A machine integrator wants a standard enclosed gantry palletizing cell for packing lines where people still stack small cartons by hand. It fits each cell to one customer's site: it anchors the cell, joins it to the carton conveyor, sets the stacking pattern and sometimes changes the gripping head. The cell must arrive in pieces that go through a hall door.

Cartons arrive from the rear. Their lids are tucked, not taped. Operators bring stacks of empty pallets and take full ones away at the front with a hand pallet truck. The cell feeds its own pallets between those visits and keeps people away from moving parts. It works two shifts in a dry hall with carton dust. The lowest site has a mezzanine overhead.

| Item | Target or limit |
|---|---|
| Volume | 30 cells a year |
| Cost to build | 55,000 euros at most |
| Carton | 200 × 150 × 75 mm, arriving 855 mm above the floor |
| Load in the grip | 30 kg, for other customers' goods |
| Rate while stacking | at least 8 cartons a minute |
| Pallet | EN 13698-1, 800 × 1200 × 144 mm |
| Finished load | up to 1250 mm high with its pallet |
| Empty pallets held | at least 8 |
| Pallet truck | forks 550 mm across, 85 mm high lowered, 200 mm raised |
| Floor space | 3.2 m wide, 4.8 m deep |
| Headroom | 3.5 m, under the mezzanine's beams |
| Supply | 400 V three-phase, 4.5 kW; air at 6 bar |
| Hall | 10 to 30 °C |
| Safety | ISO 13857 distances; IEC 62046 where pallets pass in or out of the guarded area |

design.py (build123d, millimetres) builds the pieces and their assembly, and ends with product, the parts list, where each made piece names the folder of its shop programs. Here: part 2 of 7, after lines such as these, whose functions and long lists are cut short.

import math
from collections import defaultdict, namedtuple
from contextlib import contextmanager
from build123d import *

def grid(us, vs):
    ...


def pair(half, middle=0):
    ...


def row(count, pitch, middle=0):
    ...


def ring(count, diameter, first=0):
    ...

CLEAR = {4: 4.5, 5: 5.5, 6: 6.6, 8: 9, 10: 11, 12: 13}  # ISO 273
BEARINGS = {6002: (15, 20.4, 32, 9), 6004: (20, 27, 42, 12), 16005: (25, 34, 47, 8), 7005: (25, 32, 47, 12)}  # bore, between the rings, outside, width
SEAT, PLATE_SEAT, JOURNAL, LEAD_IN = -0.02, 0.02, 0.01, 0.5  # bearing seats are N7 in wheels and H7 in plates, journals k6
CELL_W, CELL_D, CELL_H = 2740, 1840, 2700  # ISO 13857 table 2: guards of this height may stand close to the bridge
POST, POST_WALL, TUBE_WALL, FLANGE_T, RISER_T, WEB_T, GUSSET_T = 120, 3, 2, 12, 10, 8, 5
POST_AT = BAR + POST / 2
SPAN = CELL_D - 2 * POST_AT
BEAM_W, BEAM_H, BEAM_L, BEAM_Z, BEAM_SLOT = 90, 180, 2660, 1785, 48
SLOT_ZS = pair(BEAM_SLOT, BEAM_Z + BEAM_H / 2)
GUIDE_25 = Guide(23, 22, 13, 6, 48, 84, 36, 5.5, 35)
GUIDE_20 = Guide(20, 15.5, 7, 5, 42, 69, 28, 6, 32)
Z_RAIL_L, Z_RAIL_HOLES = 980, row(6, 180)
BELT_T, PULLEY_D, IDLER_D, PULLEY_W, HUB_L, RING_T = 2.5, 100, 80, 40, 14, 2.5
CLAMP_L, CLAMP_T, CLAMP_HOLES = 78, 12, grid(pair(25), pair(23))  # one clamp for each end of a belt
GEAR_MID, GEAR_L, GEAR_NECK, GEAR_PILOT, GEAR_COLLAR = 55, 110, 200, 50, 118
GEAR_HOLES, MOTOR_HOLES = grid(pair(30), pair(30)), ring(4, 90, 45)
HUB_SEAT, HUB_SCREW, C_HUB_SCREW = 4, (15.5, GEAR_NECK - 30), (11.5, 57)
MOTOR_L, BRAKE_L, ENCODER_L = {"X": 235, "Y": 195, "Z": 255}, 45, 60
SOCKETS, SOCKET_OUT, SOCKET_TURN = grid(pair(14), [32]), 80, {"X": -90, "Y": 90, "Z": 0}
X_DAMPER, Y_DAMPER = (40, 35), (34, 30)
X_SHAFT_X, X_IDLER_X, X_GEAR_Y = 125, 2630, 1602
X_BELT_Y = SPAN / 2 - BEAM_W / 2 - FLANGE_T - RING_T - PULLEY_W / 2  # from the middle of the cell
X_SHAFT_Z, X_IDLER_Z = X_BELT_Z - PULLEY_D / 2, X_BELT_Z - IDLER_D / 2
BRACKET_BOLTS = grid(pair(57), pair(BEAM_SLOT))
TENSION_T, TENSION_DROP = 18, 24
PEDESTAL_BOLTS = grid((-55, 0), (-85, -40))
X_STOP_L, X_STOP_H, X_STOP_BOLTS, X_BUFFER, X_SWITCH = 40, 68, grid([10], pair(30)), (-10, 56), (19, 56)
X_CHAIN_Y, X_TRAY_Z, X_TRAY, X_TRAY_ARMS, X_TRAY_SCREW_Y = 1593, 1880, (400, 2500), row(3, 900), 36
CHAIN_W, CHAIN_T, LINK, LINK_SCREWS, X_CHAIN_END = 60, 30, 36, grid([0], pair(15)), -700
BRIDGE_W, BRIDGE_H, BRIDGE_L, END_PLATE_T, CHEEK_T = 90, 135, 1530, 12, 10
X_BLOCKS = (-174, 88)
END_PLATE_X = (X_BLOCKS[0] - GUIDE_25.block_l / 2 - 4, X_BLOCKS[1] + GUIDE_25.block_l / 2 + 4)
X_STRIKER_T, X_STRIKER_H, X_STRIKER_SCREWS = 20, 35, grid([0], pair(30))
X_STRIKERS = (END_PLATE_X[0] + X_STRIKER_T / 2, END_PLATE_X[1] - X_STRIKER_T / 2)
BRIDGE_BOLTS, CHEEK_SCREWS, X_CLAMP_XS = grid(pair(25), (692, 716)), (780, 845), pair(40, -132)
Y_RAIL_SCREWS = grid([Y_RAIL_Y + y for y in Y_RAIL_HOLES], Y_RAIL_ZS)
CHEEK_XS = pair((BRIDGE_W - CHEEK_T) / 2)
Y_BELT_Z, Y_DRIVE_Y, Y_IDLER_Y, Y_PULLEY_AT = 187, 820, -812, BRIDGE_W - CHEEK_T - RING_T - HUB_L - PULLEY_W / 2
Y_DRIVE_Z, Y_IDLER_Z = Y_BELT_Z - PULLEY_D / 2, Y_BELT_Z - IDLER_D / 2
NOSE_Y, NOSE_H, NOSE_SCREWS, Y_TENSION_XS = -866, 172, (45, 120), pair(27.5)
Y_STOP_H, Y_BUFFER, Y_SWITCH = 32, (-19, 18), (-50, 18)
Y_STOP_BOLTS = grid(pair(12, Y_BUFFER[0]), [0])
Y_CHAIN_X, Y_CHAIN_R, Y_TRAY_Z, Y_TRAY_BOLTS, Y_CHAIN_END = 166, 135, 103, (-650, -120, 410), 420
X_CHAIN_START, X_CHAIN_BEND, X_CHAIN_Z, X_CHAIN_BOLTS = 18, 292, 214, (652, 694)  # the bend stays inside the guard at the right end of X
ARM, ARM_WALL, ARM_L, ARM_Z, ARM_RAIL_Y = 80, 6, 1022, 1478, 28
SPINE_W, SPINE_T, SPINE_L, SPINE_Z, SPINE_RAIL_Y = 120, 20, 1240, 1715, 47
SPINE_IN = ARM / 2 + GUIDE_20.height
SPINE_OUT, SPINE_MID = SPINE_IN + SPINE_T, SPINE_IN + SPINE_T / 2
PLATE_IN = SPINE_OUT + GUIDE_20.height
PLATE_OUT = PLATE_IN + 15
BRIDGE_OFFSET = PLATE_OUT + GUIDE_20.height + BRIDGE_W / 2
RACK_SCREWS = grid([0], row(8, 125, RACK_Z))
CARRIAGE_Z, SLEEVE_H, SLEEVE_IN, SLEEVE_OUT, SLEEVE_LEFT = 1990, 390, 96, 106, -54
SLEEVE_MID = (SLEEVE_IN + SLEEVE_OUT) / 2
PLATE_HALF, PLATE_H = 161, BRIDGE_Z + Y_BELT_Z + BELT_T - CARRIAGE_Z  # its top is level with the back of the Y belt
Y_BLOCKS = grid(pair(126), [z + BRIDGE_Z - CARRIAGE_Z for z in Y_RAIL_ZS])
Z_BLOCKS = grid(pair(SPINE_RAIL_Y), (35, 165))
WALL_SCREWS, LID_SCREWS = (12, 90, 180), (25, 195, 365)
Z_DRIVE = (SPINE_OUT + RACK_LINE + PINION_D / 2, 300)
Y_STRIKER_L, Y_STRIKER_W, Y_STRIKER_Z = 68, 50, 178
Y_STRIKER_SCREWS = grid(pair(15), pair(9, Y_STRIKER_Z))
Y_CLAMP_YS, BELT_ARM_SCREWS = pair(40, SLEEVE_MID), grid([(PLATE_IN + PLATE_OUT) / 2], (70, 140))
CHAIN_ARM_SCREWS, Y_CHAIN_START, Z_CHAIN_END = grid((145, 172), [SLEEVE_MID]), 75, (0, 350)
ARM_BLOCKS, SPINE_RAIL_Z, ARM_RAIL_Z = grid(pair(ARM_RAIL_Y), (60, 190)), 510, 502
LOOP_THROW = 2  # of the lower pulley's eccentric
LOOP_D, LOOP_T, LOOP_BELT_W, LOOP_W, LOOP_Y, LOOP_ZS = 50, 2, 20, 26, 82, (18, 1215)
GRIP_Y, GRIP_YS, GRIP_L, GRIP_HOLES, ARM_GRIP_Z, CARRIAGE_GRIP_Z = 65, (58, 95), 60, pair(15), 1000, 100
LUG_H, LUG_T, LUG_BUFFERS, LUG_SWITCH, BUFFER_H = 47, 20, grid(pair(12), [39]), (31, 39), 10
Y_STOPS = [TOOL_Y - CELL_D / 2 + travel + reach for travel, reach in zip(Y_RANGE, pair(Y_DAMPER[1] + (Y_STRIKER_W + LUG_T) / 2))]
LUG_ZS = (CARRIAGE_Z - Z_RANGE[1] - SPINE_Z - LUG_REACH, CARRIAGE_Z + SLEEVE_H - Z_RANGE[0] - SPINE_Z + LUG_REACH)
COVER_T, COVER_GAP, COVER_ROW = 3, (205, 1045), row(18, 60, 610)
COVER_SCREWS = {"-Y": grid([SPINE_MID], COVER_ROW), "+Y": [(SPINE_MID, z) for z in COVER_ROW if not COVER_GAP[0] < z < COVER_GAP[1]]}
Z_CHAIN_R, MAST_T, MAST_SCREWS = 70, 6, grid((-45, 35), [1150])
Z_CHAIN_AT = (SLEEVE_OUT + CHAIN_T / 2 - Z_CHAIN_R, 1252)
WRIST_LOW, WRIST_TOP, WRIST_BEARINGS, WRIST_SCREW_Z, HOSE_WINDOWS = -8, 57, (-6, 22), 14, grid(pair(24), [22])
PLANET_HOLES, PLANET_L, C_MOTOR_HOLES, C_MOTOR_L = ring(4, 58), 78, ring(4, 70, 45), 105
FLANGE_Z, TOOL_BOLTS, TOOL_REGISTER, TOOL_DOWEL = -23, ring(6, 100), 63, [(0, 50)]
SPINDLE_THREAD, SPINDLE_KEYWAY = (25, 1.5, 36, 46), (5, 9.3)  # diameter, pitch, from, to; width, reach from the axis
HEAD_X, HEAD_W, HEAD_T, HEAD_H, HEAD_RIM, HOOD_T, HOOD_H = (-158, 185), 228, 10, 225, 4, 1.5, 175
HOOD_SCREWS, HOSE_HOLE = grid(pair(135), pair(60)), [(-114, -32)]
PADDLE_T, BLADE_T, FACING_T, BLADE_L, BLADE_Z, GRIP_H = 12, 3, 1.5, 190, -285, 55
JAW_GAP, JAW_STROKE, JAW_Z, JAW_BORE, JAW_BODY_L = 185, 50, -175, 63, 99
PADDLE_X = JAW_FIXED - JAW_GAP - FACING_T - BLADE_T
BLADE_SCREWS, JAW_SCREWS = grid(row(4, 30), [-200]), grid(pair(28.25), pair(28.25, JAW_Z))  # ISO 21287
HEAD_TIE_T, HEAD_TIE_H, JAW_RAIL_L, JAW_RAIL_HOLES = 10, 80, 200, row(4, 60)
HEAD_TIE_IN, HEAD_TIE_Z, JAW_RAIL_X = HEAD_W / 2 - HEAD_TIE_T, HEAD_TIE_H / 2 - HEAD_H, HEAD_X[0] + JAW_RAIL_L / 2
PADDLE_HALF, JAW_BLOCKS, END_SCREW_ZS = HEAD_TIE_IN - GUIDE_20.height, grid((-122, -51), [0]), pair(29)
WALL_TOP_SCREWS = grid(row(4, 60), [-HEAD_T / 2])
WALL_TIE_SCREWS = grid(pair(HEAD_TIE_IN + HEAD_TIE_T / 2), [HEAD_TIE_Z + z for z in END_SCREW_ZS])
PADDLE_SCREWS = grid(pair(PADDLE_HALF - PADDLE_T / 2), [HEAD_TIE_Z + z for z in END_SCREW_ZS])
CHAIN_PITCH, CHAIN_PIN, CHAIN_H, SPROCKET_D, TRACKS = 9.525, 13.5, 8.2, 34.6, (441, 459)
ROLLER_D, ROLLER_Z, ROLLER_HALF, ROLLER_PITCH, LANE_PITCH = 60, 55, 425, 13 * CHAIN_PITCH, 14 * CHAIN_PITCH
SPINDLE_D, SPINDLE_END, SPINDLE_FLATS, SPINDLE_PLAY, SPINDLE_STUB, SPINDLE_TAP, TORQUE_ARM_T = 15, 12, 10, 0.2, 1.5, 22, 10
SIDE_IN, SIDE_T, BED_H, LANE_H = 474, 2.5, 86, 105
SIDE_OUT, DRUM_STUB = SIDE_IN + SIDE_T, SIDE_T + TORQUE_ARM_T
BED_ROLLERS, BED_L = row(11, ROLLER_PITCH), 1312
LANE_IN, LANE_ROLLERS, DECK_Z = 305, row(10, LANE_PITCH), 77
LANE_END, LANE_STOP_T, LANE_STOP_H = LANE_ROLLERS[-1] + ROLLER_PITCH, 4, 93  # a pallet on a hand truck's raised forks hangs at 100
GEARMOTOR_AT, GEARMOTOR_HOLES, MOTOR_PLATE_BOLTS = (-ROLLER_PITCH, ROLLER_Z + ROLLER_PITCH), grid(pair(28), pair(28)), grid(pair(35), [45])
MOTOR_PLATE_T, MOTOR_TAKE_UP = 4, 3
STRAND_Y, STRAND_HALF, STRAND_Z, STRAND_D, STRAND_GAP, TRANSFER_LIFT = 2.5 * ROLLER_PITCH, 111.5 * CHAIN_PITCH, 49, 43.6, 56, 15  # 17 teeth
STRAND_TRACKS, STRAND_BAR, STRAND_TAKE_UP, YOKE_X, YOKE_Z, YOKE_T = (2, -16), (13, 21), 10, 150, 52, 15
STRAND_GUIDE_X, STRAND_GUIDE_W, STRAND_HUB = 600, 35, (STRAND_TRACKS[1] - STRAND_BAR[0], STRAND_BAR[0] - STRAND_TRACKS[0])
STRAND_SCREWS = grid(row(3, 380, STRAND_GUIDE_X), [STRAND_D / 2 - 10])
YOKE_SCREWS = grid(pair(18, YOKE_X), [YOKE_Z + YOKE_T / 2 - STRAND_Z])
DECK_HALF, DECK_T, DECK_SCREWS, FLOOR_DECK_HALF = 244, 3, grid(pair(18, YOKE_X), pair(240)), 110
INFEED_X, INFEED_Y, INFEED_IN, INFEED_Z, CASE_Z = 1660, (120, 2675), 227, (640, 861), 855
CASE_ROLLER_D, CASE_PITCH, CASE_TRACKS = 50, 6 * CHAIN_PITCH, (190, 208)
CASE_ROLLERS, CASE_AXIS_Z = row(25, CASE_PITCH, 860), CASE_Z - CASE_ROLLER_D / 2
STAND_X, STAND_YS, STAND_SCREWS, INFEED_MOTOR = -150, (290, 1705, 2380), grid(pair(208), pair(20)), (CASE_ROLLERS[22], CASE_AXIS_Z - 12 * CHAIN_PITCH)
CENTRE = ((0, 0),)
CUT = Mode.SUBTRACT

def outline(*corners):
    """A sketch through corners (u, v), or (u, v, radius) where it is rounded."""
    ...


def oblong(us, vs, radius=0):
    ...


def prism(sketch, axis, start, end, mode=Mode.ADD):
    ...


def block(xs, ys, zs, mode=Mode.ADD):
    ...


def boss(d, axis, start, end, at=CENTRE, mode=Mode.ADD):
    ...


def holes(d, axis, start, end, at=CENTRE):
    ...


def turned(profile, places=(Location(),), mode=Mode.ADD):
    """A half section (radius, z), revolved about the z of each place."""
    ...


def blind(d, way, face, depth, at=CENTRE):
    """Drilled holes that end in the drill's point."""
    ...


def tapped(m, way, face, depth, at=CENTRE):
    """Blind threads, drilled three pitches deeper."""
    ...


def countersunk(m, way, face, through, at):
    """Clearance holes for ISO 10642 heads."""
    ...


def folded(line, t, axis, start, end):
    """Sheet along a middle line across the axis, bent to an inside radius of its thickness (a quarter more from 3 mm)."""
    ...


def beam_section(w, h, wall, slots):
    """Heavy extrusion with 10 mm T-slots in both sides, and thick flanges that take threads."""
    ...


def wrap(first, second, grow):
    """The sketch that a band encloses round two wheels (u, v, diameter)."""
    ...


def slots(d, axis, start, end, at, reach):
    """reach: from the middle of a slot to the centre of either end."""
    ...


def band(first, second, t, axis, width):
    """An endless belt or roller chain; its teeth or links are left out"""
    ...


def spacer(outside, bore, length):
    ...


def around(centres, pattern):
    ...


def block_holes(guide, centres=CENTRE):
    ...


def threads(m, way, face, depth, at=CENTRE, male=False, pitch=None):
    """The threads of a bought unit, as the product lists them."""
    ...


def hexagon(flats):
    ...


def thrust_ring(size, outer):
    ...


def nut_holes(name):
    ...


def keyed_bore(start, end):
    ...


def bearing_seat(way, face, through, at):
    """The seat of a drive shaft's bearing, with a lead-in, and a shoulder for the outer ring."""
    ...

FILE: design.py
def clamp_hub(d, z, m, offset):
    """A slit collar on the z axis, with a screw across the slit."""
    boss(d, "Z", *pair(8, z))
    block((0, d), pair(0.75), (z - 12, z + 30), CUT)
    holes(m, "Y", -d, 0, [(offset, z)])
    holes(CLEAR[m], "Y", 0, d, [(offset, z)])
    holes(1.9 * m, "Y", HUB_SEAT, d, [(offset, z)])


def reducer_housing():
    """It is screwed on by its face y = 0. The output lies along y, and the motor stands above."""
    neck = [(0, -GEAR_MID)]
    with BuildPart() as part:
        prism(outline((-52, -55, 8), (52, -55, 8), (52, 40, 20), (30, 78), (-30, 78), (-52, 40, 20)), "Y", -GEAR_L + 16, -16)
        boss(108, "Y", -GEAR_L + 6, 0)
        boss(62, "Y", -GEAR_L, 0)
        boss(12, "Y", -GEAR_L, -16, ring(8, 88))  # screws of the side cover
        boss(GEAR_PILOT - 0.05, "Y", 0, 3)
        boss(36, "X", -56, 56, [(-GEAR_MID, 10)])  # oil plugs
        for y in pair(28, -GEAR_MID):
            block(pair(56), pair(2.5, y), (-48, 36))  # ribs
        boss(64, "Z", 60, GEAR_NECK, neck)
        boss(76, "Z", 112, 124, neck)
        prism(oblong(pair(42), pair(42, -GEAR_MID), 8), "Z", GEAR_NECK - 22, GEAR_NECK)
        holes(84, "Y", -GEAR_L + 20, -20)
        holes(45.1, "Y", -GEAR_L, 3)
        holes(32.1, "Z", 0, GEAR_NECK, neck)
        holes(50, "Z", GEAR_NECK - 42, GEAR_NECK, neck)
        holes(10, "Y", -GEAR_MID, 0, [HUB_SCREW])
        holes(70.05, "Z", GEAR_NECK - 4, GEAR_NECK, neck)
        holes(8, "Y", -16, 0, GEAR_HOLES)
        holes(6, "Z", GEAR_NECK - 14, GEAR_NECK, around(neck, MOTOR_HOLES))
    return part.part


def reducer_output():
    with BuildPart() as part:
        boss(45, "Y", -GEAR_COLLAR - 7, 2)
        boss(80, "Y", -GEAR_MID - 29, -GEAR_MID - 17)  # crown wheel
        keyed_bore(-GEAR_COLLAR - 7, 2)
        holes(6, "X", 0, 23, [(-GEAR_COLLAR, 0)])
    return part.part


def reducer_input():
    with BuildPart() as part:
        with Locations((0, -GEAR_MID)):
            boss(32, "Z", 24, GEAR_NECK - 6)
            clamp_hub(46, HUB_SCREW[1], 5, HUB_SCREW[0])
            holes(19, "Z", GEAR_NECK - 42, GEAR_NECK)
    return part.part


def make_reducer_housing():
    return reducer_housing()


def make_reducer_output():
    return reducer_output()


def make_reducer_input():
    return reducer_input()


def make_z_reducer_housing():
    return reducer_housing()


def make_z_reducer_output():
    return reducer_output()


def make_z_reducer_input():
    return reducer_input()


def servo_stator(length, frame=80, spigot=70, shaft=19, screws=MOTOR_HOLES, m=6):
    with BuildPart() as part:
        prism(oblong(pair(frame / 2), pair(frame / 2), 5), "Z", 0, length)
        boss(spigot, "Z", -3, 0)
        for u, v in screws:  # flutes over the flange screws
            block((u - math.copysign(m + 1, u), 2 * u), (v - math.copysign(m + 1, v), 2 * v), (10, length), CUT)
        holes(CLEAR[m], "Z", 0, 10, screws)
        holes(frame / 2 + 1, "Z", 20, length - 20)
        holes(shaft + 0.1, "Z", -3, length)
    return part.part


def servo_rotor(length, frame=80, shaft=19, tail=0):
    with BuildPart() as part:
        boss(shaft, "Z", -frame / 2, length + tail - 1)
        boss(frame / 2, "Z", 20.1, length - 20.1)
    return part.part


def encoder():
    """The motor's end cap, with keyed M23 sockets for power and feedback toward +x."""
    with BuildPart() as part:
        prism(outline(*ring(8, 84, 22.5)), "Z", 0, ENCODER_L)
        chamfer(part.edges().group_by(Axis.Z)[-1], 3)
        boss(24, "X", 25, SOCKET_OUT, SOCKETS)
    return part.part


def make_x_motor_stator():
    return servo_stator(MOTOR_L["X"])


def make_x_motor_rotor():
    return servo_rotor(MOTOR_L["X"])


def make_x_encoder():
    return encoder()


def make_y_motor_stator():
    return servo_stator(MOTOR_L["Y"])


def make_y_motor_rotor():
    return servo_rotor(MOTOR_L["Y"])


def make_y_encoder():
    return encoder()


def make_z_motor_stator():
    return servo_stator(MOTOR_L["Z"])


def make_z_motor_rotor():
    return servo_rotor(MOTOR_L["Z"], tail=BRAKE_L)


def make_z_brake():
    return spacer(76, 19.1, BRAKE_L)


def make_z_encoder():
    return encoder()


def profile_damper(d, height):
    """A hollow barrel of polyester elastomer on an M8 stud."""
    with BuildPart() as part:
        barrel = [(0.4 * d, 0), (d / 2, height / 2, height), (0.4 * d, height), (d / 4, height), (d / 4, 8), (0, 8)]
        turned([(0, -12), (4, -12), (4, 0), *barrel])
    return part.part


def make_large_buffer():
    return profile_damper(*X_DAMPER)


def make_y_buffer():
    return profile_damper(*Y_DAMPER)


def make_small_buffer():
    with BuildPart() as part:
        boss(16, "Z", 0, BUFFER_H)
        fillet(part.edges().sort_by(Axis.Z)[-1], 2)
        boss(5, "Z", -12, 0)
    return part.part


def overtravel_sensor(through):
    """It stands back from the buffers, and switches before they are touched."""
    with BuildPart() as part:
        boss(8, "Z", -through - 8, 5)
    return part.part


def make_overtravel_sensor():
    return overtravel_sensor(LUG_T)


def make_x_overtravel_sensor():
    return overtravel_sensor(X_STOP_L)


def make_sensor_nut():
    with BuildPart() as part:
        prism(hexagon(13), "Z", 0, 4)
        holes(8, "Z", 0, 4)
    return part.part


# ---------------------------------------------------------------- X axis


def beam_bracket():
    """Screwed to the slots of an X beam."""
    with BuildPart() as part:
        prism(outline((-68, -66, 5), (68, -66, 5), (68, 66, 5), (30, 112, 10), (-30, 112, 10), (-68, 66, 5)), "Y", *pair(FLANGE_T / 2))
        holes(CLEAR[8], "Y", *pair(FLANGE_T / 2), BRACKET_BOLTS)
    return part.part


def make_shaft_bracket():
    with BuildPart() as part:
        add(beam_bracket())
        bearing_seat("+Y", FLANGE_T / 2, FLANGE_T, [(0, X_SHAFT_Z - BEAM_Z - BEAM_H / 2)])
    return part.part


def make_idler_bracket():
    with BuildPart() as part:
        add(beam_bracket())
        holes(10, "Y", *pair(FLANGE_T / 2), [(0, X_IDLER_Z - BEAM_Z - BEAM_H / 2)])
    return part.part


def make_tension_block():
    with BuildPart() as part:
        block(pair(12.5), pair(TENSION_T / 2), (-TENSION_DROP - 14, 14))
        holes(CLEAR[8], "Y", *pair(TENSION_T / 2))
        holes(8, "X", *pair(12.5), [(0, -TENSION_DROP)])
    return part.part


def make_x_stop():
    """Its bolts stand near the struck face, so that its heel takes the tilt."""
    with BuildPart() as part:
        block(pair(X_STOP_L / 2), pair(40), (0, X_STOP_H))
        holes(CLEAR[8], "Z", 0, X_STOP_H, X_STOP_BOLTS)
        tapped(8, "+X", X_STOP_L / 2, 15, [X_BUFFER])
        holes(8.2, "X", *pair(X_STOP_L / 2), [X_SWITCH])
    return part.part


def make_x_striker():
    with BuildPart() as part:
        block(pair(X_STRIKER_T / 2), pair(40), (0, X_STRIKER_H))
        holes(CLEAR[8], "Z", 0, X_STRIKER_H, X_STRIKER_SCREWS)
    return part.part


def make_x_drive_pedestal():
    with BuildPart() as part:
        foot = BEAM_Z - RISER_T - X_SHAFT_Z
        folded([(-105, foot + 3), (3, foot + 3), (3, 55)], 6, "X", -75, 50)
        holes(GEAR_PILOT + 0.5, "Y", 0, 6)
        holes(CLEAR[8], "Y", 0, 6, GEAR_HOLES)
        holes(CLEAR[8], "Z", foot, foot + 6, PEDESTAL_BOLTS)
    return part.part


def make_x_belt():
    """An open length whose ends meet between two clamps; it is drawn closed"""
    return band((0, 0, PULLEY_D), (X_IDLER_X - X_SHAFT_X, X_IDLER_Z - X_SHAFT_Z, IDLER_D), BELT_T, "Y", 32)


def make_x_chain_tray():
    with BuildPart() as part:
        folded([(-35, 62), (-35, 1), (46, 1), (46, 62)], 2, "X", *pair((X_TRAY[1] - X_TRAY[0]) / 2))
        holes(CLEAR[6], "Z", 0, 2, [*grid(X_TRAY_ARMS, [X_TRAY_SCREW_Y]), *around([(X_CHAIN_END, 0)], LINK_SCREWS)])
    return part.part


def make_tray_arm():
    with BuildPart() as part:
        reach = CELL_D - POST_AT - BEAM_W / 2 - X_CHAIN_Y
        folded([(-35, -2), (reach - 2, -2), (reach - 2, -72)], 4, "X", -20, 20)
        nut_holes("Tray arm")
        holes(CLEAR[8], "Y", reach - 4, reach, [(0, SLOT_ZS[0] - X_TRAY_Z)])
    return part.part


def chain_links(places):
    """Links of a cable chain, each along its x, overlapping their neighbours."""
    with BuildPart(mode=Mode.PRIVATE) as link:
        block(pair(LINK / 2 - 4), pair(CHAIN_W / 2), pair(CHAIN_T / 2))
        block(pair(LINK / 2 + 5), pair(CHAIN_W / 2 - 1), pair(CHAIN_T / 2 - 3))
        block(pair(LINK), pair(CHAIN_W / 2 - 4), pair(CHAIN_T / 2 - 2.5), CUT)
        for side in (-1, 1):
            boss(10, "Y", side * CHAIN_W / 2, side * (CHAIN_W / 2 + 0.8))  # pivot caps
    with Locations(*places):
        add(link.part)


def chain_run(count):
    """Places of links along +x, after an end link at the origin."""
    return [Pos(LINK * k, 0, 0) for k in range(1, count + 1)]


def chain_bend(x, radius):
    """Places of links that turn down through half a circle from (x, 0, 0)."""
    count = round(math.pi * radius / LINK)
    return [Pos(x, 0, -radius) * Rot(0, 180 * (k + 0.5) / count, 0) * Pos(0, 0, radius) for k in range(count)]


def end_link():
    """The link that is screwed down, by two threads in its thick floor."""
    block(pair(LINK / 2), pair(CHAIN_W / 2), pair(CHAIN_T / 2))
    block(pair(LINK / 2), pair(CHAIN_W / 2 - 4), (8 - CHAIN_T / 2, CHAIN_T / 2 - 2.5), CUT)
    holes(6, "Z", -CHAIN_T / 2, 0, LINK_SCREWS)


def make_chain_end_link():
    with BuildPart() as part:
        end_link()
    return part.part


def make_x_cable_chain():
    """The links next to the bridge; the length that rolls is drawn with the cables"""
    with BuildPart() as part:
        end_link()
        chain_links(chain_run(4))
    return part.part


# ---------------------------------------------------------------- bridge and Y axis


def make_bridge_beam():
    with BuildPart() as part:
        prism(beam_section(BRIDGE_W, BRIDGE_H, 7, [0]).moved(Pos(0, BRIDGE_H / 2)), "Y", *pair(BRIDGE_L / 2))
        holes(5, "X", -BRIDGE_W / 2, 0, Y_RAIL_SCREWS)
        holes(8, "Z", 0, FLANGE_T, [(x, side * y) for side in (-1, 1) for x, y in BRIDGE_BOLTS])
        holes(8, "Z", BRIDGE_H - FLANGE_T, BRIDGE_H, around(grid([0], Y_STOPS), Y_STOP_BOLTS))
    return part.part


def make_bridge_end_plate():
    """As it lies at the rear; the front one is turned over."""
    with BuildPart() as part:
        through = pair(END_PLATE_T / 2)
        (left, right), outer = END_PLATE_X, SPAN / 2 + 50
        relief = [(left, 700, 6), (-55, 700, 8), (-55, 680, 6), (55, 680, 6), (55, 775, 20), (right, 775, 6)]  # for the carriage and the X idler, with the buffers pressed home
        prism(outline(*relief, (right, outer, 6), (left, outer, 6)), "Z", *through)
        holes(CLEAR[6], "Z", *through, block_holes(GUIDE_25, grid(X_BLOCKS, [SPAN / 2])))
        holes(CLEAR[6], "Z", *through, grid(CHEEK_XS, CHEEK_SCREWS))
        holes(CLEAR[8], "Z", *through, BRIDGE_BOLTS)
        holes(8, "Z", *through, around(grid(X_STRIKERS, [SPAN / 2]), X_STRIKER_SCREWS))
        holes(6, "Z", *through, around(grid(X_CLAMP_XS, [X_BELT_Y]), CLAMP_HOLES))
    return part.part


def make_idler_cheek():
    """The idler's axle slides in its fork."""
    with BuildPart() as part:
        low, high = pair(10.1, Y_IDLER_Z)
        fork = [(NOSE_Y, high), (Y_IDLER_Y + 12, high, 9), (Y_IDLER_Y + 12, low, 9), (NOSE_Y, low)]
        prism(outline((NOSE_Y, 0), (-BRIDGE_L / 2, 0), (-BRIDGE_L / 2, NOSE_H, 12), (NOSE_Y, NOSE_H), *fork), "X", *pair(CHEEK_T / 2))
        tapped(6, "-Z", 0, 16, [(0, -y) for y in CHEEK_SCREWS])
        tapped(5, "-Y", NOSE_Y, 12, grid([0], NOSE_SCREWS))
    return part.part


def make_bridge_nose():
    with BuildPart() as part:
        prism(oblong(pair(BRIDGE_W / 2), (0, NOSE_H - 6), 2), "Y", -CHEEK_T, 0)
        holes(CLEAR[5], "Y", -CHEEK_T, 0, grid(CHEEK_XS, NOSE_SCREWS))
        holes(CLEAR[8], "Y", -CHEEK_T, 0, grid(Y_TENSION_XS, [Y_IDLER_Z]))
    return part.part


def make_y_idler_axle():
    """Two bolts through the nose draw it forward, and so tension the belt"""
    with BuildPart() as part:
        boss(BEARINGS[6004][0] + JOURNAL, "Z", *pair(BRIDGE_W / 2))
        chamfer(part.edges().filter_by(GeomType.CIRCLE), LEAD_IN)
        holes(8, "X", *pair(BEARINGS[6004][0]), grid([0], Y_TENSION_XS))
    return part.part


def make_y_idler_spacer():
    with BuildPart() as part:
        add(spacer(25, 21, (BRIDGE_W - PULLEY_W) / 2 - CHEEK_T))
        holes(CLEAR[8], "X", *pair(15), [(0, Y_TENSION_XS[1] - PULLEY_W / 2)])  # for the tension bolt
    return part.part


def drive_cheek():
    with BuildPart() as part:
        prism(outline((BRIDGE_L / 2, 0), (Y_DRIVE_Y + 55, 0), (Y_DRIVE_Y + 55, 190, 20), (BRIDGE_L / 2, 190, 20)), "X", *pair(CHEEK_T / 2))
        tapped(6, "-Z", 0, 16, grid([0], CHEEK_SCREWS))
    return part.part


def make_y_reducer_cheek():
    with BuildPart() as part:
        centre = [(Y_DRIVE_Y, Y_DRIVE_Z)]
        add(drive_cheek())
        holes(GEAR_PILOT, "X", *pair(CHEEK_T / 2), centre)
        holes(CLEAR[8], "X", *pair(CHEEK_T / 2), around(centre, GEAR_HOLES))
    return part.part


def make_y_bearing_cheek():
    with BuildPart() as part:
        add(drive_cheek())
        bearing_seat("-X", -CHEEK_T / 2, CHEEK_T, [(Y_DRIVE_Y, Y_DRIVE_Z)])
    return part.part


def make_y_belt():
    """An open length, led back through the beam, whose ends meet between two clamps; it is drawn closed"""
    return band((Y_IDLER_Y, Y_IDLER_Z, IDLER_D), (Y_DRIVE_Y, Y_DRIVE_Z, PULLEY_D), BELT_T, "X", 25)


def make_y_stop():
    """Bolted into the top flange of the bridge, under the belt."""
    with BuildPart() as part:
        block((Y_SWITCH[0] - 10, Y_BUFFER[0] + 24), pair(LUG_T / 2), (0, Y_STOP_H))
        holes(CLEAR[8], "Z", 0, Y_STOP_H, Y_STOP_BOLTS)
        holes(8, "Y", *pair(LUG_T / 2), [Y_BUFFER])
        holes(8.2, "Y", *pair(LUG_T / 2), [Y_SWITCH])
    return part.part


def make_stop_lug():
    """Stands on y = 0, with a buffer on each side of its screw. Its sensor sees the sleeve 45 before them, and the Z brake stops the column within 15."""
    with BuildPart() as part:
        prism(oblong((-21, 42), (0, LUG_H), 3), "Z", *pair(LUG_T / 2))
        holes(CLEAR[8], "Y", 0, LUG_H)
        holes(5, "Z", *pair(LUG_T / 2), LUG_BUFFERS)
        holes(8.2, "Z", *pair(LUG_T / 2), [LUG_SWITCH])
    return part.part


def make_y_chain_tray():
    with BuildPart() as part:
        wall, lip = BRIDGE_W / 2 + 1, Y_CHAIN_X + CHAIN_W / 2 + 8
        folded([(wall, 50), (wall, Y_TRAY_Z - 1), (lip, Y_TRAY_Z - 1), (lip, Y_TRAY_Z + 25)], 2, "Y", -750, 460)
        holes(CLEAR[8], "X", wall - 1, wall + 1, grid(Y_TRAY_BOLTS, [BRIDGE_H / 2]))
        holes(CLEAR[6], "Z", Y_TRAY_Z - 2, Y_TRAY_Z, [(Y_CHAIN_X + v, Y_CHAIN_END) for _, v in LINK_SCREWS])
    return part.part


def make_y_cable_chain():
    """The upper run and the bend, which go with the carriage; the lower run is drawn with the cables"""
    with BuildPart() as part:
        end_link()
        chain_links([*chain_run(6), *chain_bend(6.5 * LINK, Y_CHAIN_R - 1)])
    return part.part


def make_x_chain_bracket():
    with BuildPart() as part:
        wall, y = BRIDGE_W / 2 + 2, X_CHAIN_Y - CELL_D / 2
        folded([(wall, 48), (wall, X_CHAIN_Z - 2), (X_CHAIN_START - 20, X_CHAIN_Z - 2)], 4, "Y", *pair(35, y))
        holes(CLEAR[8], "X", wall - 2, wall + 2, grid(X_CHAIN_BOLTS, [BRIDGE_H / 2]))
        holes(CLEAR[6], "Z", X_CHAIN_Z - 4, X_CHAIN_Z, around([(X_CHAIN_START, y)], LINK_SCREWS))
    return part.part


# ---------------------------------------------------------------- carriage


def make_carriage_plate():
    with BuildPart() as part:
        side = [(SLEEVE_OUT + 3, 0), (SLEEVE_OUT + 3, 26, 7), (PLATE_HALF, 26), (PLATE_HALF, PLATE_H)]
        prism(outline(*side, *[(-c[0], *c[1:]) for c in reversed(side)]), "X", PLATE_IN, PLATE_OUT)
        holes(CLEAR[5], "X", PLATE_IN, PLATE_OUT, block_holes(GUIDE_20, Y_BLOCKS + Z_BLOCKS))
        holes(9.5, "X", PLATE_IN, PLATE_IN + 6, block_holes(GUIDE_20, Y_BLOCKS))
        holes(CLEAR[5], "X", PLATE_IN, PLATE_OUT, [(GRIP_Y, CARRIAGE_GRIP_Z + z) for z in GRIP_HOLES])
        holes(CLEAR[6], "X", PLATE_IN, PLATE_OUT, grid(pair(SLEEVE_MID), WALL_SCREWS))
        holes(8, "X", PLATE_IN, PLATE_OUT, Y_STRIKER_SCREWS)
        tapped(8, "+Z", PLATE_H, 18, BELT_ARM_SCREWS)
    return part.part


def make_y_striker():
    with BuildPart() as part:
        block((0, Y_STRIKER_L), pair(Y_STRIKER_W / 2), pair(17.5, Y_STRIKER_Z))
        holes(CLEAR[8], "X", 0, Y_STRIKER_L, Y_STRIKER_SCREWS)
    return part.part


def sleeve_wall():
    step, right = PLATE_H + CHEEK_T + 9.5, 199
    with BuildPart() as part:
        overhang = [(PLATE_IN, step, 8), (right - 28, step, 10), (right, step + 28, 10), (right, SLEEVE_H, 3)]
        prism(outline((SLEEVE_LEFT, 0), (PLATE_IN, 0), *overhang, (SLEEVE_LEFT, SLEEVE_H)), "Y", *pair(CHEEK_T / 2))
        tapped(6, "+X", PLATE_IN, 18, grid([0], WALL_SCREWS))
        tapped(5, "-X", SLEEVE_LEFT, 12, grid([0], LID_SCREWS))
    return part.part


def make_sleeve_front_wall():
    with BuildPart() as part:
        add(sleeve_wall())
        holes(GEAR_PILOT, "Y", *pair(CHEEK_T / 2), [Z_DRIVE])
        holes(CLEAR[8], "Y", *pair(CHEEK_T / 2), around([Z_DRIVE], GEAR_HOLES))
    return part.part


def make_sleeve_rear_wall():
    with BuildPart() as part:
        add(sleeve_wall())
        bearing_seat("-Y", -CHEEK_T / 2, CHEEK_T, [Z_DRIVE])
        tapped(6, "+Z", SLEEVE_H, 17, [(x, 0) for x, _ in CHAIN_ARM_SCREWS])
        holes(CLEAR[6], "Y", *pair(CHEEK_T / 2), [(Z_CHAIN_END[0] + v, Z_CHAIN_END[1]) for _, v in LINK_SCREWS])
    return part.part


def make_sleeve_lid():
    with BuildPart() as part:
        prism(oblong(pair(SLEEVE_OUT + 1), (0, SLEEVE_H), 2), "X", -6, 0)
        holes(CLEAR[5], "X", -6, 0, grid(pair(SLEEVE_MID), LID_SCREWS))
    return part.part


def make_y_belt_arm():
    """It lies on the back of the belt, and draws the toothed clamps up into the belt's teeth."""
    with BuildPart() as part:
        prism(oblong((PLATE_IN + 0.5, BRIDGE_OFFSET + 32), pair(CLAMP_L + 2, sum(Y_CLAMP_YS) / 2), 3), "Z", 0, CHEEK_T)
        holes(CLEAR[8], "Z", 0, CHEEK_T, BELT_ARM_SCREWS)
        holes(CLEAR[6], "Z", 0, CHEEK_T, [(BRIDGE_OFFSET + v, y + u) for y in Y_CLAMP_YS for u, v in CLAMP_HOLES])
    return part.part


def make_y_chain_arm():
    with BuildPart() as part:
        x = BRIDGE_OFFSET + Y_CHAIN_X
        prism(oblong((132, x + 35), (55, SLEEVE_OUT + 6), 5), "Z", 0, 6)
        holes(CLEAR[6], "Z", 0, 6, [*CHAIN_ARM_SCREWS, *[(x + v, Y_CHAIN_START) for _, v in LINK_SCREWS]])
    return part.part


def make_grip_packer():
    with BuildPart() as part:
        block((SPINE_MID + LOOP_D / 2 + LOOP_T, PLATE_IN), GRIP_YS, pair(GRIP_L / 2))
        holes(CLEAR[5], "X", SPINE_MID, PLATE_IN, grid([GRIP_Y], GRIP_HOLES))
    return part.part


def make_belt_grip():
    with BuildPart() as part:
        inner, outer = (y - LOOP_Y for y in GRIP_YS)
        channel = (-LOOP_BELT_W / 2 - 0.5, outer)
        block((0, 10), (inner, outer), pair(GRIP_L / 2))
        block((0, LOOP_T), channel, pair(GRIP_L / 2), CUT)
        holes(5, "Y", *channel, grid([LOOP_T + 1], row(7, 8)))
        holes(5, "X", 0, 10, grid([GRIP_Y - LOOP_Y], GRIP_HOLES))
    return part.part


# ---------------------------------------------------------------- telescope


def make_spine():
    with BuildPart() as part:
        through, edge = (SPINE_IN, SPINE_OUT), SPINE_W / 2
        block(through, pair(edge), (0, SPINE_L))
        holes(5, "X", *through, grid(pair(SPINE_RAIL_Y), [SPINE_RAIL_Z + z for z in Z_RAIL_HOLES]))
        holes(CLEAR[5], "X", *through, block_holes(GUIDE_20, ARM_BLOCKS))
        holes(9.5, "X", SPINE_OUT - 6, SPINE_OUT, block_holes(GUIDE_20, ARM_BLOCKS))
        holes(CLEAR[8], "X", *through, RACK_SCREWS)
        holes(6, "X", *through, MAST_SCREWS)
        tapped(10, "+Y", edge, 20, [(SPINE_MID, LOOP_ZS[1])])
        tapped(8, "+Y", edge, 17, [(SPINE_MID + LOOP_THROW, LOOP_ZS[0])])
        tapped(8, "-Y", -edge, 16, grid([SPINE_MID], LUG_ZS))
        tapped(5, "+Y", edge, 11, COVER_SCREWS["+Y"])
        tapped(5, "-Y", -edge, 11, COVER_SCREWS["-Y"])
    return part.part


def make_column_cover():
    """Screwed to the spine at every 60, it makes the first stage one deep section: I = 7e6 mm4 against a move of X."""
    with BuildPart() as part:
        side = (SPINE_W + COVER_T) / 2
        folded([(SPINE_OUT - 1, -side), (-47, -side), (-47, side), (SPINE_OUT - 1, side)], COVER_T, "Z", 50, 1165)
        holes(CLEAR[5], "Y", -SPINE_W, 0, COVER_SCREWS["-Y"])
        holes(CLEAR[5], "Y", 0, SPINE_W, COVER_SCREWS["+Y"])
        prism(oblong((38, SPINE_OUT + 10), COVER_GAP, 5), "Y", 0, SPINE_W, CUT)  # the second stage's belt grip runs in this gap
    return part.part


def make_telescope_belt():
    return band((0, LOOP_ZS[0], LOOP_D), (0, LOOP_ZS[1], LOOP_D), LOOP_T, "Y", LOOP_BELT_W)


def make_eccentric_axle():
    """Turned with a spanner, it tensions the telescope's belt"""
    with BuildPart() as part:
        boss(BEARINGS[6002][0] + JOURNAL, "Z", *pair(LOOP_W / 2))
        chamfer(part.edges().sort_by(Axis.Z)[-1], LEAD_IN)
        prism(hexagon(17), "Z", SPINE_W / 2 - LOOP_Y, -LOOP_W / 2)
        holes(8.2, "Z", *pair(LOOP_W), [(LOOP_THROW, 0)])
    return part.part


def make_telescope_spacer():
    return spacer(20, 10.5, LOOP_Y - (LOOP_W + SPINE_W) / 2)


def make_chain_mast():
    with BuildPart() as part:
        y, z = Z_CHAIN_AT
        head = [(y + 15, z - 25, 10), (y + 15, z + 18, 8), (y - 30, z + 18, 10)]
        prism(outline((-56, 1136, 4), (50, 1136, 4), (50, 1190, 20), *head, (-56, 1175, 10)), "X", -MAST_T, 0)
        holes(CLEAR[6], "X", -MAST_T, 0, MAST_SCREWS)
        holes(CLEAR[8], "X", -MAST_T, 0, [Z_CHAIN_AT])
    return part.part


def make_chain_wheel():
    """The Z cable chain rolls over it, from the carriage to the second stage"""
    with BuildPart() as part:
        tread, inside = Z_CHAIN_R - CHAIN_T / 2 - 0.5, CHAIN_W / 2 + 1.5
        half = [(13.05, inside - 6), (10.05, inside - 6), (10.05, inside + 3), (tread + 8, inside + 3), (tread + 8, inside), (tread, inside)]
        turned([*half, *[(r, -z) for r, z in reversed(half)]])
    return part.part


def make_chain_wheel_axle():
    with BuildPart() as part:
        foot = SPINE_IN - MAST_T
        boss(20, "Z", -CHAIN_W / 2 - 6, foot)
        boss(26, "Z", *pair(CHAIN_W / 2 - 4.55))
        holes(8, "Z", foot - 18, foot)
    return part.part


def make_z_cable_chain():
    """The links next to the carriage; the length that rolls over the wheel is drawn with the cables"""
    with BuildPart() as part:
        end_link()
        chain_links(chain_run(2))
    return part.part


def make_second_stage():
    with BuildPart() as part:
        prism(oblong(pair(ARM / 2), pair(ARM / 2), 2), "Z", 0, ARM_L)
        prism(oblong(pair(ARM / 2 - ARM_WALL), pair(ARM / 2 - ARM_WALL), 1), "Z", 0, ARM_L, CUT)
        holes(5, "X", 0, ARM / 2, grid(pair(ARM_RAIL_Y), [ARM_RAIL_Z + z for z in Z_RAIL_HOLES]))
        holes(6, "Y", 0, ARM / 2, [(20, ARM_GRIP_Z + z) for z in GRIP_HOLES])
        holes(16, "X", -ARM / 2, 0, HOSE_WINDOWS)
        holes(CLEAR[6], "Y", -ARM / 2, 0, [(v, ARM_L - LINK / 2) for _, v in LINK_SCREWS])
        for axis in "XY":
            holes(CLEAR[6], axis, *pair(ARM / 2), [(0, WRIST_SCREW_Z)])
    return part.part


def make_grip_angle():
    with BuildPart() as part:
        heel = SPINE_MID - LOOP_D / 2 - LOOP_T
        block((heel - 50, heel), (ARM / 2, ARM / 2 + 5), pair(GRIP_L / 2))
        block((heel - 5, heel), (ARM / 2, GRIP_YS[1]), pair(GRIP_L / 2))
        holes(CLEAR[6], "Y", ARM / 2, ARM / 2 + 5, grid([20], GRIP_HOLES))
        holes(CLEAR[5], "X", heel - 5, heel, grid([GRIP_Y], GRIP_HOLES))
    return part.part


# ---------------------------------------------------------------- wrist and head


def make_wrist_housing():
    with BuildPart() as part:
        seat, spigot, (low, high) = (BEARINGS[7005][2] + SEAT) / 2, ARM / 2 - ARM_WALL - 0.2, WRIST_BEARINGS
        outside = [(36.5, WRIST_LOW), (37, WRIST_LOW + 0.5), (37, 0), (spigot, 0), (spigot, WRIST_TOP - 1), (spigot - 1, WRIST_TOP)]
        inside = [(seat + 0.5, WRIST_TOP), (seat, WRIST_TOP - 0.5), (seat, high), (seat - 3, high), (seat - 3, low + 12), (seat, low + 12), (seat, WRIST_LOW + 0.5), (seat + 0.5, WRIST_LOW)]
        turned(outside + inside)
        tapped(4, "+Z", WRIST_TOP, 11, PLANET_HOLES)
        for axis in "XY":
            holes(6, axis, *pair(ARM / 2), [(0, WRIST_SCREW_Z)])
    return part.part

def make_wrist_spindle():
    with BuildPart() as part:
        back, shoulder, (_, _, runout, top) = FLANGE_Z + 10, WRIST_BEARINGS[0], SPINDLE_THREAD
        register = (TOOL_REGISTER - 0.15) / 2
        nose = [(7, FLANGE_Z - 4), (register - 0.5, FLANGE_Z - 4), (register, FLANGE_Z - 3.5), (register, FLANGE_Z), (59.5, FLANGE_Z), (60, FLANGE_Z + 0.5)]
        stem = [(60, back - 0.5), (59.5, back), (15.5, back), (15.5, shoulder), (12.5, shoulder), (12.5, runout - 3), (11.3, runout - 3), (11.3, runout), (12.5, runout)]
        turned([*nose, *stem, (12.5, top - 1), (11.5, top), (7, top)])
        block((0, SPINDLE_KEYWAY[1]), pair(SPINDLE_KEYWAY[0] / 2), (FLANGE_Z - 4, top), CUT)
        holes(8, "Z", FLANGE_Z, back, TOOL_BOLTS)
        holes(6.03, "Z", FLANGE_Z, back, TOOL_DOWEL)
    return part.part


def make_wrist_bearing_inner_ring():
    return thrust_ring(7005, outer=False)


def make_wrist_bearing_outer_ring():
    return thrust_ring(7005, outer=True)


def make_spindle_locknut():
    with BuildPart() as part:
        turned([(12.5, 0), (15.8, 0), (19, 2), (19, 9), (12.5, 9)])
        holes(5, "Z", 0, 9, ring(4, 38))
    return part.part


def make_c_reducer_housing():
    with BuildPart() as part:
        turned([(7.05, -4), (23.48, -4), (23.48, 0), (33.5, 0), (33.5, 6), (24.5, 6), (24.5, PLANET_L), (20, PLANET_L), (20, 44), (12.05, 44), (12.05, 38.05), (20, 38.05), (20, 10), (7.05, 10)])
        holes(8, "Y", 0, 30, [C_HUB_SCREW])
        prism(oblong(pair(30), pair(30), 5), "Z", PLANET_L - 12, PLANET_L)
        holes(24.1, "Z", 20, PLANET_L)
        holes(50.05, "Z", PLANET_L - 3.5, PLANET_L)
        holes(CLEAR[4], "Z", 0, 6, PLANET_HOLES)
        holes(7.5, "Z", PLANET_L - 12, PLANET_L, PLANET_HOLES)  # ways for the driver
        holes(4, "Z", PLANET_L - 10, PLANET_L, C_MOTOR_HOLES)
    return part.part


def make_c_reducer_output():
    with BuildPart() as part:
        boss(13.98, "Z", -36, 10.05)
        boss(39, "Z", 10.05, 38)  # planet carrier
        holes(12.2, "Z", 22, 38)
        block((0, 9), pair(2.48), (-34, -13))  # key, DIN 6885 5 x 5
    return part.part


def make_c_reducer_input():
    with BuildPart() as part:
        boss(24, "Z", 39, PLANET_L - 5)
        boss(12, "Z", 23, 39)  # sun wheel
        clamp_hub(37, C_HUB_SCREW[1], 4, C_HUB_SCREW[0])
        holes(14, "Z", PLANET_L - 31, PLANET_L)
    return part.part


def make_c_motor_stator():
    return servo_stator(C_MOTOR_L, 60, 50, 14, C_MOTOR_HOLES, 4)


def make_c_motor_rotor():
    return servo_rotor(C_MOTOR_L, 60, 14)


def make_c_encoder():
    with BuildPart() as part:
        boss(54, "Z", 0, 28)
        boss(16, "Z", 28, 45, grid(pair(12), [0]))  # keyed sockets
    return part.part


def make_head_plate():
    with BuildPart() as part:
        block(HEAD_X, pair(HEAD_W / 2), (-HEAD_T, 0))
        holes(TOOL_REGISTER, "Z", -HEAD_T, 0)
        countersunk(8, "-Z", -HEAD_T, HEAD_T, TOOL_BOLTS)
        holes(5.97, "Z", -HEAD_T, 0, TOOL_DOWEL)
        holes(6, "Z", -HEAD_T, 0, HOOD_SCREWS)
        holes(20, "Z", -HEAD_T, 0, HOSE_HOLE)
        for way, x in zip(("-X", "+X"), HEAD_X):
            tapped(6, way, x, 16, WALL_TOP_SCREWS)
    return part.part


def make_head_hood():
    with BuildPart() as part:
        side = HEAD_W / 2 + 7
        folded([(-side, -HOOD_H), (-side, HOOD_T / 2), (side, HOOD_T / 2), (side, -HOOD_H)], HOOD_T, "X", HEAD_X[0] + 0.5, HEAD_X[1] - 0.5)
        holes(122, "Z", 0, HOOD_T)
        holes(CLEAR[6], "Z", 0, HOOD_T, HOOD_SCREWS)
        holes(26, "Z", 0, HOOD_T, HOSE_HOLE)
    return part.part


def head_wall():
    """An end of the head, screwed to its plate and its two ties from the outer face x = PADDLE_T."""
    with BuildPart() as part:
        prism(oblong(pair(HEAD_W / 2 + HEAD_RIM), (-HEAD_H, HEAD_RIM), 2), "X", 0, PADDLE_T)
        holes(CLEAR[6], "X", 0, PADDLE_T, WALL_TOP_SCREWS + WALL_TIE_SCREWS)
    return part.part


def make_fixed_paddle():
    with BuildPart() as part:
        add(head_wall())
        holes(6, "X", 0, PADDLE_T, BLADE_SCREWS)
    return part.part


def make_cylinder_wall():
    with BuildPart() as part:
        add(head_wall())
        countersunk(8, "+X", PADDLE_T, PADDLE_T, JAW_SCREWS)
    return part.part


def make_head_tie():
    """The two ties close the loop of the clamp's force, and carry the paddle's rails."""
    with BuildPart() as part:
        block(HEAD_X, pair(HEAD_TIE_T / 2), pair(HEAD_TIE_H / 2))
        holes(5, "Y", *pair(HEAD_TIE_T / 2), [(JAW_RAIL_X + x, 0) for x in JAW_RAIL_HOLES])
        for way, x in zip(("-X", "+X"), HEAD_X):
            tapped(6, way, x, 16, grid([0], END_SCREW_ZS))
    return part.part


def make_clamp_cylinder():
    with BuildPart() as part:
        back, axis = HEAD_X[0], [(0, JAW_Z)]
        prism(oblong(pair(38), pair(38, JAW_Z), 8), "X", back, back + JAW_BODY_L)
        holes(JAW_BORE + 0.1, "X", back + 18, back + 32 + JAW_STROKE, axis)
        holes(16.1, "X", back + 18, back + JAW_BODY_L, axis)
        holes(8, "X", back, back + 16, JAW_SCREWS)
    return part.part


def make_clamp_piston():
    with BuildPart() as part:
        back, end, axis = HEAD_X[0], PADDLE_X - PADDLE_T, [(0, JAW_Z)]
        boss(JAW_BORE, "X", back + 18, back + 32, axis)
        boss(16, "X", back + 32, end, axis)
        holes(10, "X", end - 16, end, axis)
    return part.part


def make_paddle_block():
    """It runs on two guide blocks, which take the paddle's tilt off the piston rod."""
    with BuildPart() as part:
        end = PADDLE_X - PADDLE_T
        block((JAW_BLOCKS[0][0] - 26, end), pair(PADDLE_T / 2), pair(HEAD_TIE_H / 2))
        holes(CLEAR[5], "Y", *pair(PADDLE_T / 2), block_holes(GUIDE_20, JAW_BLOCKS))
        tapped(6, "+X", end, 16, grid([0], END_SCREW_ZS))
    return part.part


def make_paddle():
    with BuildPart() as part:
        block((-PADDLE_T, 0), pair(PADDLE_HALF), pair(HEAD_TIE_H / 2, HEAD_TIE_Z))
        holes(CLEAR[10], "X", -PADDLE_T, 0, [(0, JAW_Z)])
        holes(6, "X", -PADDLE_T, 0, BLADE_SCREWS)
        holes(CLEAR[6], "X", -PADDLE_T, 0, PADDLE_SCREWS)
    return part.part


def make_paddle_blade():
    """It lies on the face x = 0 of its paddle. The two large holes clear the heads of the moving paddle's screws."""
    with BuildPart() as part:
        side = [(BLADE_L / 2, BLADE_Z, 8), (BLADE_L / 2, -HEAD_H + 20, 3), (PADDLE_HALF - 8, -HEAD_H + 24, 3), (PADDLE_HALF - 18, -HEAD_H + 36, 3)]
        prism(outline(*side, *[(-c[0], *c[1:]) for c in reversed(side)]), "X", 0, BLADE_T)
        holes(CLEAR[6], "X", 0, BLADE_T, BLADE_SCREWS)
        holes(12, "X", 0, BLADE_T, PADDLE_SCREWS[::2])
    return part.part


def make_paddle_facing():
    with BuildPart() as part:
        prism(oblong(pair(BLADE_L / 2), (BLADE_Z, BLADE_Z + GRIP_H), 8), "X", BLADE_T, BLADE_T + FACING_T)
    return part.part


# ---------------------------------------------------------------- pallet conveyors


def roller_shell(d, tube, hub, tracks, sprocket=SPROCKET_D):
    """A roller along x, with its bearing heads and sprockets; these are drawn up to the chain's plates"""
    with BuildPart() as part:
        boss(d, "X", *tube)
        boss(26, "X", *hub)
        for x in tracks:
            boss(sprocket, "X", x - 3, x + 3)
        holes(d - 3, "X", tube[0] + 15, tube[1] - 15)
        holes(SPINDLE_D + 0.1, "X", *hub)
    return part.part


def spindle_end(play=0):
    with BuildSketch(mode=Mode.PRIVATE) as sketch:
        Circle((SPINDLE_END + play) / 2)
        Rectangle(SPINDLE_FLATS + play, 2 * SPINDLE_END, mode=Mode.INTERSECT)
    return sketch.sketch


def spindle_holes(axis, start, end, at=CENTRE):
    for u, v in at:
        prism(spindle_end(SPINDLE_PLAY).moved(Pos(u, v)), axis, start, end, CUT)


def roller_spindle(start, end):
    """A screw in each end draws the side frame on to its shoulder, so every spindle ties the frames."""
    with BuildPart() as part:
        boss(SPINDLE_D, "X", start, end)
        prism(spindle_end(), "X", start - SPINDLE_STUB, end + SPINDLE_STUB)
        blind(8, "-X", start - SPINDLE_STUB, SPINDLE_TAP)
        blind(8, "+X", end + SPINDLE_STUB, SPINDLE_TAP)
    return part.part


def spindle_threads(start, end):
    return threads(8, "-X", start - SPINDLE_STUB, SPINDLE_TAP) + threads(8, "+X", end + SPINDLE_STUB, SPINDLE_TAP)


def drum_stator(half, d, stub=DRUM_STUB):
    """The spindle of a drum motor, with its stator and gears. The flats on its long ends take its torque."""
    with BuildPart() as part:
        boss(d - 8, "X", -110, 110)
        boss(SPINDLE_D, "X", *pair(half))
        prism(spindle_end(), "X", *pair(half + stub))
    return part.part


def make_torque_arm():
    """One on each end of a drum motor, held by the screw of the next spindle"""
    with BuildPart() as part:
        through = pair(TORQUE_ARM_T / 2)
        prism(wrap((0, 0, 34), (ROLLER_PITCH, 0, 30), 0), "X", *through)
        spindle_holes("X", *through)
        holes(CLEAR[8], "X", *through, [(ROLLER_PITCH, 0)])
    return part.part


def long_roller():
    return roller_shell(ROLLER_D, pair(ROLLER_HALF), pair(SIDE_IN - 0.5), [side * x for side in (-1, 1) for x in TRACKS])


def case_roller(tracks):
    return roller_shell(CASE_ROLLER_D, pair(180), pair(INFEED_IN - 0.5), tracks)


def make_pallet_roller():
    return long_roller()


def make_pallet_roller_spindle():
    return roller_spindle(*pair(SIDE_IN))


def make_pallet_drum():
    return long_roller()


def make_pallet_drum_stator():
    return drum_stator(SIDE_IN, ROLLER_D)


def make_lane_roller():
    return roller_shell(ROLLER_D, (15, 110), (2.5, SIDE_IN - LANE_IN - 0.5), [x - LANE_IN for x in TRACKS])


def make_lane_roller_spindle():
    return roller_spindle(2, SIDE_IN - LANE_IN)


def side_channel(length, height, spindles):
    """A conveyor's side, with its web at x = 0 to SIDE_T and its flanges toward -x. The upper one covers the chains."""
    web = SIDE_T / 2
    with BuildPart() as part:
        folded([(-44, web), (web, web), (web, height - web), (-44, height - web)], SIDE_T, "Y", *pair(length / 2))
        spindle_holes("X", 0, SIDE_T, grid(spindles, [ROLLER_Z]))
        holes(CLEAR[10], "Z", 0, SIDE_T, grid([-26], pair(length / 2 - 20)))  # floor anchors
    return part.part


def make_bed_side():
    return side_channel(BED_L, BED_H, BED_ROLLERS)


def make_bed_drive_side():
    with BuildPart() as part:
        add(make_bed_side())
        block((-44, -5), pair(32, GEARMOTOR_AT[0]), (BED_H - SIDE_T, BED_H), CUT)  # for the motor's chain
        nut_holes("Bed drive side")
    return part.part


def make_bed_middle_side():
    """Between the two strands of the transfer."""
    return side_channel(2 * STRAND_Y - STRAND_GAP, BED_H, row(5, ROLLER_PITCH))


def make_bed_end_side():
    return side_channel(3 * ROLLER_PITCH - STRAND_GAP, BED_H, row(3, ROLLER_PITCH))


def make_sill_side():
    return side_channel(280, BED_H, row(2, ROLLER_PITCH))


def make_lane_side():
    return side_channel(2 * LANE_END + 44, LANE_H, [*LANE_ROLLERS, *pair(LANE_END)])


def make_lane_deck():
    with BuildPart() as part:
        folded([(1, 0), (1, DECK_Z - 1), (126, DECK_Z - 1), (126, LANE_H - SIDE_T - 0.5)], 2, "Y", *pair(LANE_END - 35))
        for y in LANE_ROLLERS:
            prism(oblong((12, 114), pair(24, y), 3), "Z", DECK_Z - 2, DECK_Z, CUT)
        spindle_holes("X", 0, 2, grid(LANE_ROLLERS, [ROLLER_Z]))
    return part.part


def make_lane_end_stop():
    """It stops the pallet, and its slanted leg leads the truck's wheels in. Turned over for the left lane."""
    with BuildPart() as part:
        folded([(LANE_STOP_T / 2, 22), (LANE_STOP_T / 2, -75), (-115, -75), (-174, 25)], LANE_STOP_T, "Z", *pair((LANE_STOP_H - LANE_STOP_T) / 2))
    return part.part


def make_lane_end_cap():
    """It closes the deck and the chain's channel. Turned over for the left lane."""
    with BuildPart() as part:
        folded([(LANE_IN - SIDE_OUT, 32), (-50, 32), (-50, -25), (0, -25)], 2, "Z", *pair((DECK_Z - LANE_STOP_T) / 2))
    return part.part


def make_end_stop_sole():
    with BuildPart() as part:
        prism(outline((4, -23), (-48, -23, 2), (-48, 34, 2), (-186, 34, 3), (-118, -80, 4), (4, -80, 4)), "Z", *pair(LANE_STOP_T / 2))
        holes(CLEAR[10], "Z", *pair(LANE_STOP_T / 2), [(-25, -48), (-110, -5)])  # floor anchors
    return part.part


def make_tread_bar():
    with BuildPart() as part:
        prism(oblong(pair(27), (0, 78), 2), "X", *pair(ROLLER_HALF))
        prism(oblong(pair(25), (2, 76), 1), "X", *pair(ROLLER_HALF), CUT)
        for y in (*pair(10), *pair(20)):
            block(pair(ROLLER_HALF), pair(1.5, y), (78, 79))
        for d, start in ((CLEAR[6], 0), (13, 76)):  # floor anchors, and the way to them
            holes(d, "Z", start, start + 2, grid(pair(ROLLER_HALF - 25), [0]))
    return part.part


def make_gearmotor():
    """It is screwed on by its face x = 0, and its motor points to -y."""
    with BuildPart() as part:
        motor = [(62, 35)]
        prism(oblong(pair(38), pair(38), 10), "X", 0, 16)
        boss(60, "X", 16, 30)
        prism(oblong(pair(48), (-45, 70), 14), "X", 30, 94)
        boss(90, "Y", -66, -48, motor)
        boss(104, "Y", -215, -66, motor)
        boss(8, "Y", -210, -76, around(motor, ring(18, 104)))  # cooling ribs
        boss(114, "Y", -265, -215, motor)  # fan cowl
        block(pair(36, 62), (-170, -95), (80, 122))  # terminal box
        holes(18.1, "X", 0, 80)
        holes(6, "X", 0, 14, GEARMOTOR_HOLES)
    return part.part


def make_gearmotor_shaft():
    with BuildPart() as part:
        track = TRACKS[1] - SIDE_OUT - MOTOR_PLATE_T
        boss(18, "X", track - 3, 79.9)
        boss(SPROCKET_D, "X", *pair(3, track))
    return part.part


def make_gearmotor_plate():
    """It slides up in its slots to tension the motor's chain."""
    with BuildPart() as part:
        axis, through = [(0, GEARMOTOR_AT[1])], (0, MOTOR_PLATE_T)
        prism(oblong(pair(48), (28, GEARMOTOR_AT[1] + 42), 6), "X", *through)
        holes(50, "X", *through, axis)
        holes(CLEAR[6], "X", *through, around(axis, GEARMOTOR_HOLES))
        slots(CLEAR[6], "X", *through, MOTOR_PLATE_BOLTS, (0, MOTOR_TAKE_UP))
        slots(20, "X", *through, [(0, ROLLER_Z)], (0, MOTOR_TAKE_UP))
    return part.part


def roller_chain(y, z):
    return band((0, 0, SPROCKET_D), (y, z, SPROCKET_D), CHAIN_H, "X", CHAIN_PIN)


def make_load_bed_chain():
    return roller_chain(ROLLER_PITCH, 0)


def make_lane_chain():
    return roller_chain(LANE_PITCH, 0)


def make_bed_motor_chain():
    return roller_chain(0, GEARMOTOR_AT[1] - ROLLER_Z)


def make_infeed_chain():
    return roller_chain(CASE_PITCH, 0)


def make_infeed_motor_chain():
    return roller_chain(0, INFEED_MOTOR[1] - CASE_AXIS_Z)


def make_transfer_chain():
    """Half a strand: from a sprocket of the drum in the middle to an idler at the end."""
    return band((0, 0, STRAND_D), (STRAND_HALF, 0, STRAND_D), CHAIN_H, "Y", CHAIN_PIN)


def make_transfer_idler():
    with BuildPart() as part:
        boss(STRAND_D, "Y", -3, 3)
        boss(36, "Y", -6, 6)
        holes(20.1, "Y", -6, 6)
        holes(26.1, "Y", *pair(2.55))
    return part.part


def make_transfer_idler_hub():
    """Turned end for end, it sets its sprocket on the other track."""
    with BuildPart() as part:
        boss(20, "Y", *STRAND_HUB)
        boss(26, "Y", *pair(2.5))  # the row of balls
        holes(8, "Y", *STRAND_HUB)
    return part.part


def both_halves(at):
    return [(side * x, z) for side in (-1, 1) for x, z in at]


def make_strand_bar():
    """Its idlers are clamped in slots, to tension the chains."""
    with BuildPart() as part:
        prism(oblong(pair(STRAND_HALF + 28), (-20, 24), 5), "Y", *STRAND_BAR)
        spindle_holes("Y", *STRAND_BAR)
        holes(6, "Y", *STRAND_BAR, both_halves(STRAND_SCREWS))
        holes(CLEAR[6], "Y", *STRAND_BAR, both_halves(YOKE_SCREWS))
        slots(CLEAR[8], "Y", *STRAND_BAR, grid(pair(STRAND_HALF), [0]), (STRAND_TAKE_UP, 0))
    return part.part


def make_chain_guide():
    """It carries the upper run."""
    with BuildPart() as part:
        through = (STRAND_BAR[0] - STRAND_GUIDE_W, STRAND_BAR[0])
        block(pair(STRAND_SCREWS[-1][0] - STRAND_GUIDE_X + 35), through, (STRAND_D / 2 - 20, STRAND_D / 2))
        holes(CLEAR[6], "Y", *through, [(x - STRAND_GUIDE_X, z) for x, z in STRAND_SCREWS])
    return part.part


def make_transfer_yoke():
    with BuildPart() as part:
        end = STRAND_Y + STRAND_BAR[0]
        block(pair(30), pair(end), (0, YOKE_T))
        tapped(6, "+Y", end, 14, grid(pair(18), [YOKE_T / 2]))
        tapped(6, "-Y", -end, 14, grid(pair(18), [YOKE_T / 2]))
        countersunk(6, "+Z", YOKE_T, YOKE_T, grid([0], pair(25)))
        holes(5, "Z", 0, YOKE_T, [(x - YOKE_X, y) for x, y in DECK_SCREWS])
    return part.part


def make_transfer_drum():
    tracks = [side * (STRAND_Y + y) for side in (-1, 1) for y in STRAND_TRACKS]
    return roller_shell(CASE_ROLLER_D, pair(STRAND_Y - STRAND_GAP / 2), pair(STRAND_Y + STRAND_BAR[0] - 0.5), tracks, STRAND_D)


def make_transfer_drum_stator():
    return drum_stator(STRAND_Y + STRAND_BAR[0], CASE_ROLLER_D, STRAND_BAR[1] - STRAND_BAR[0])
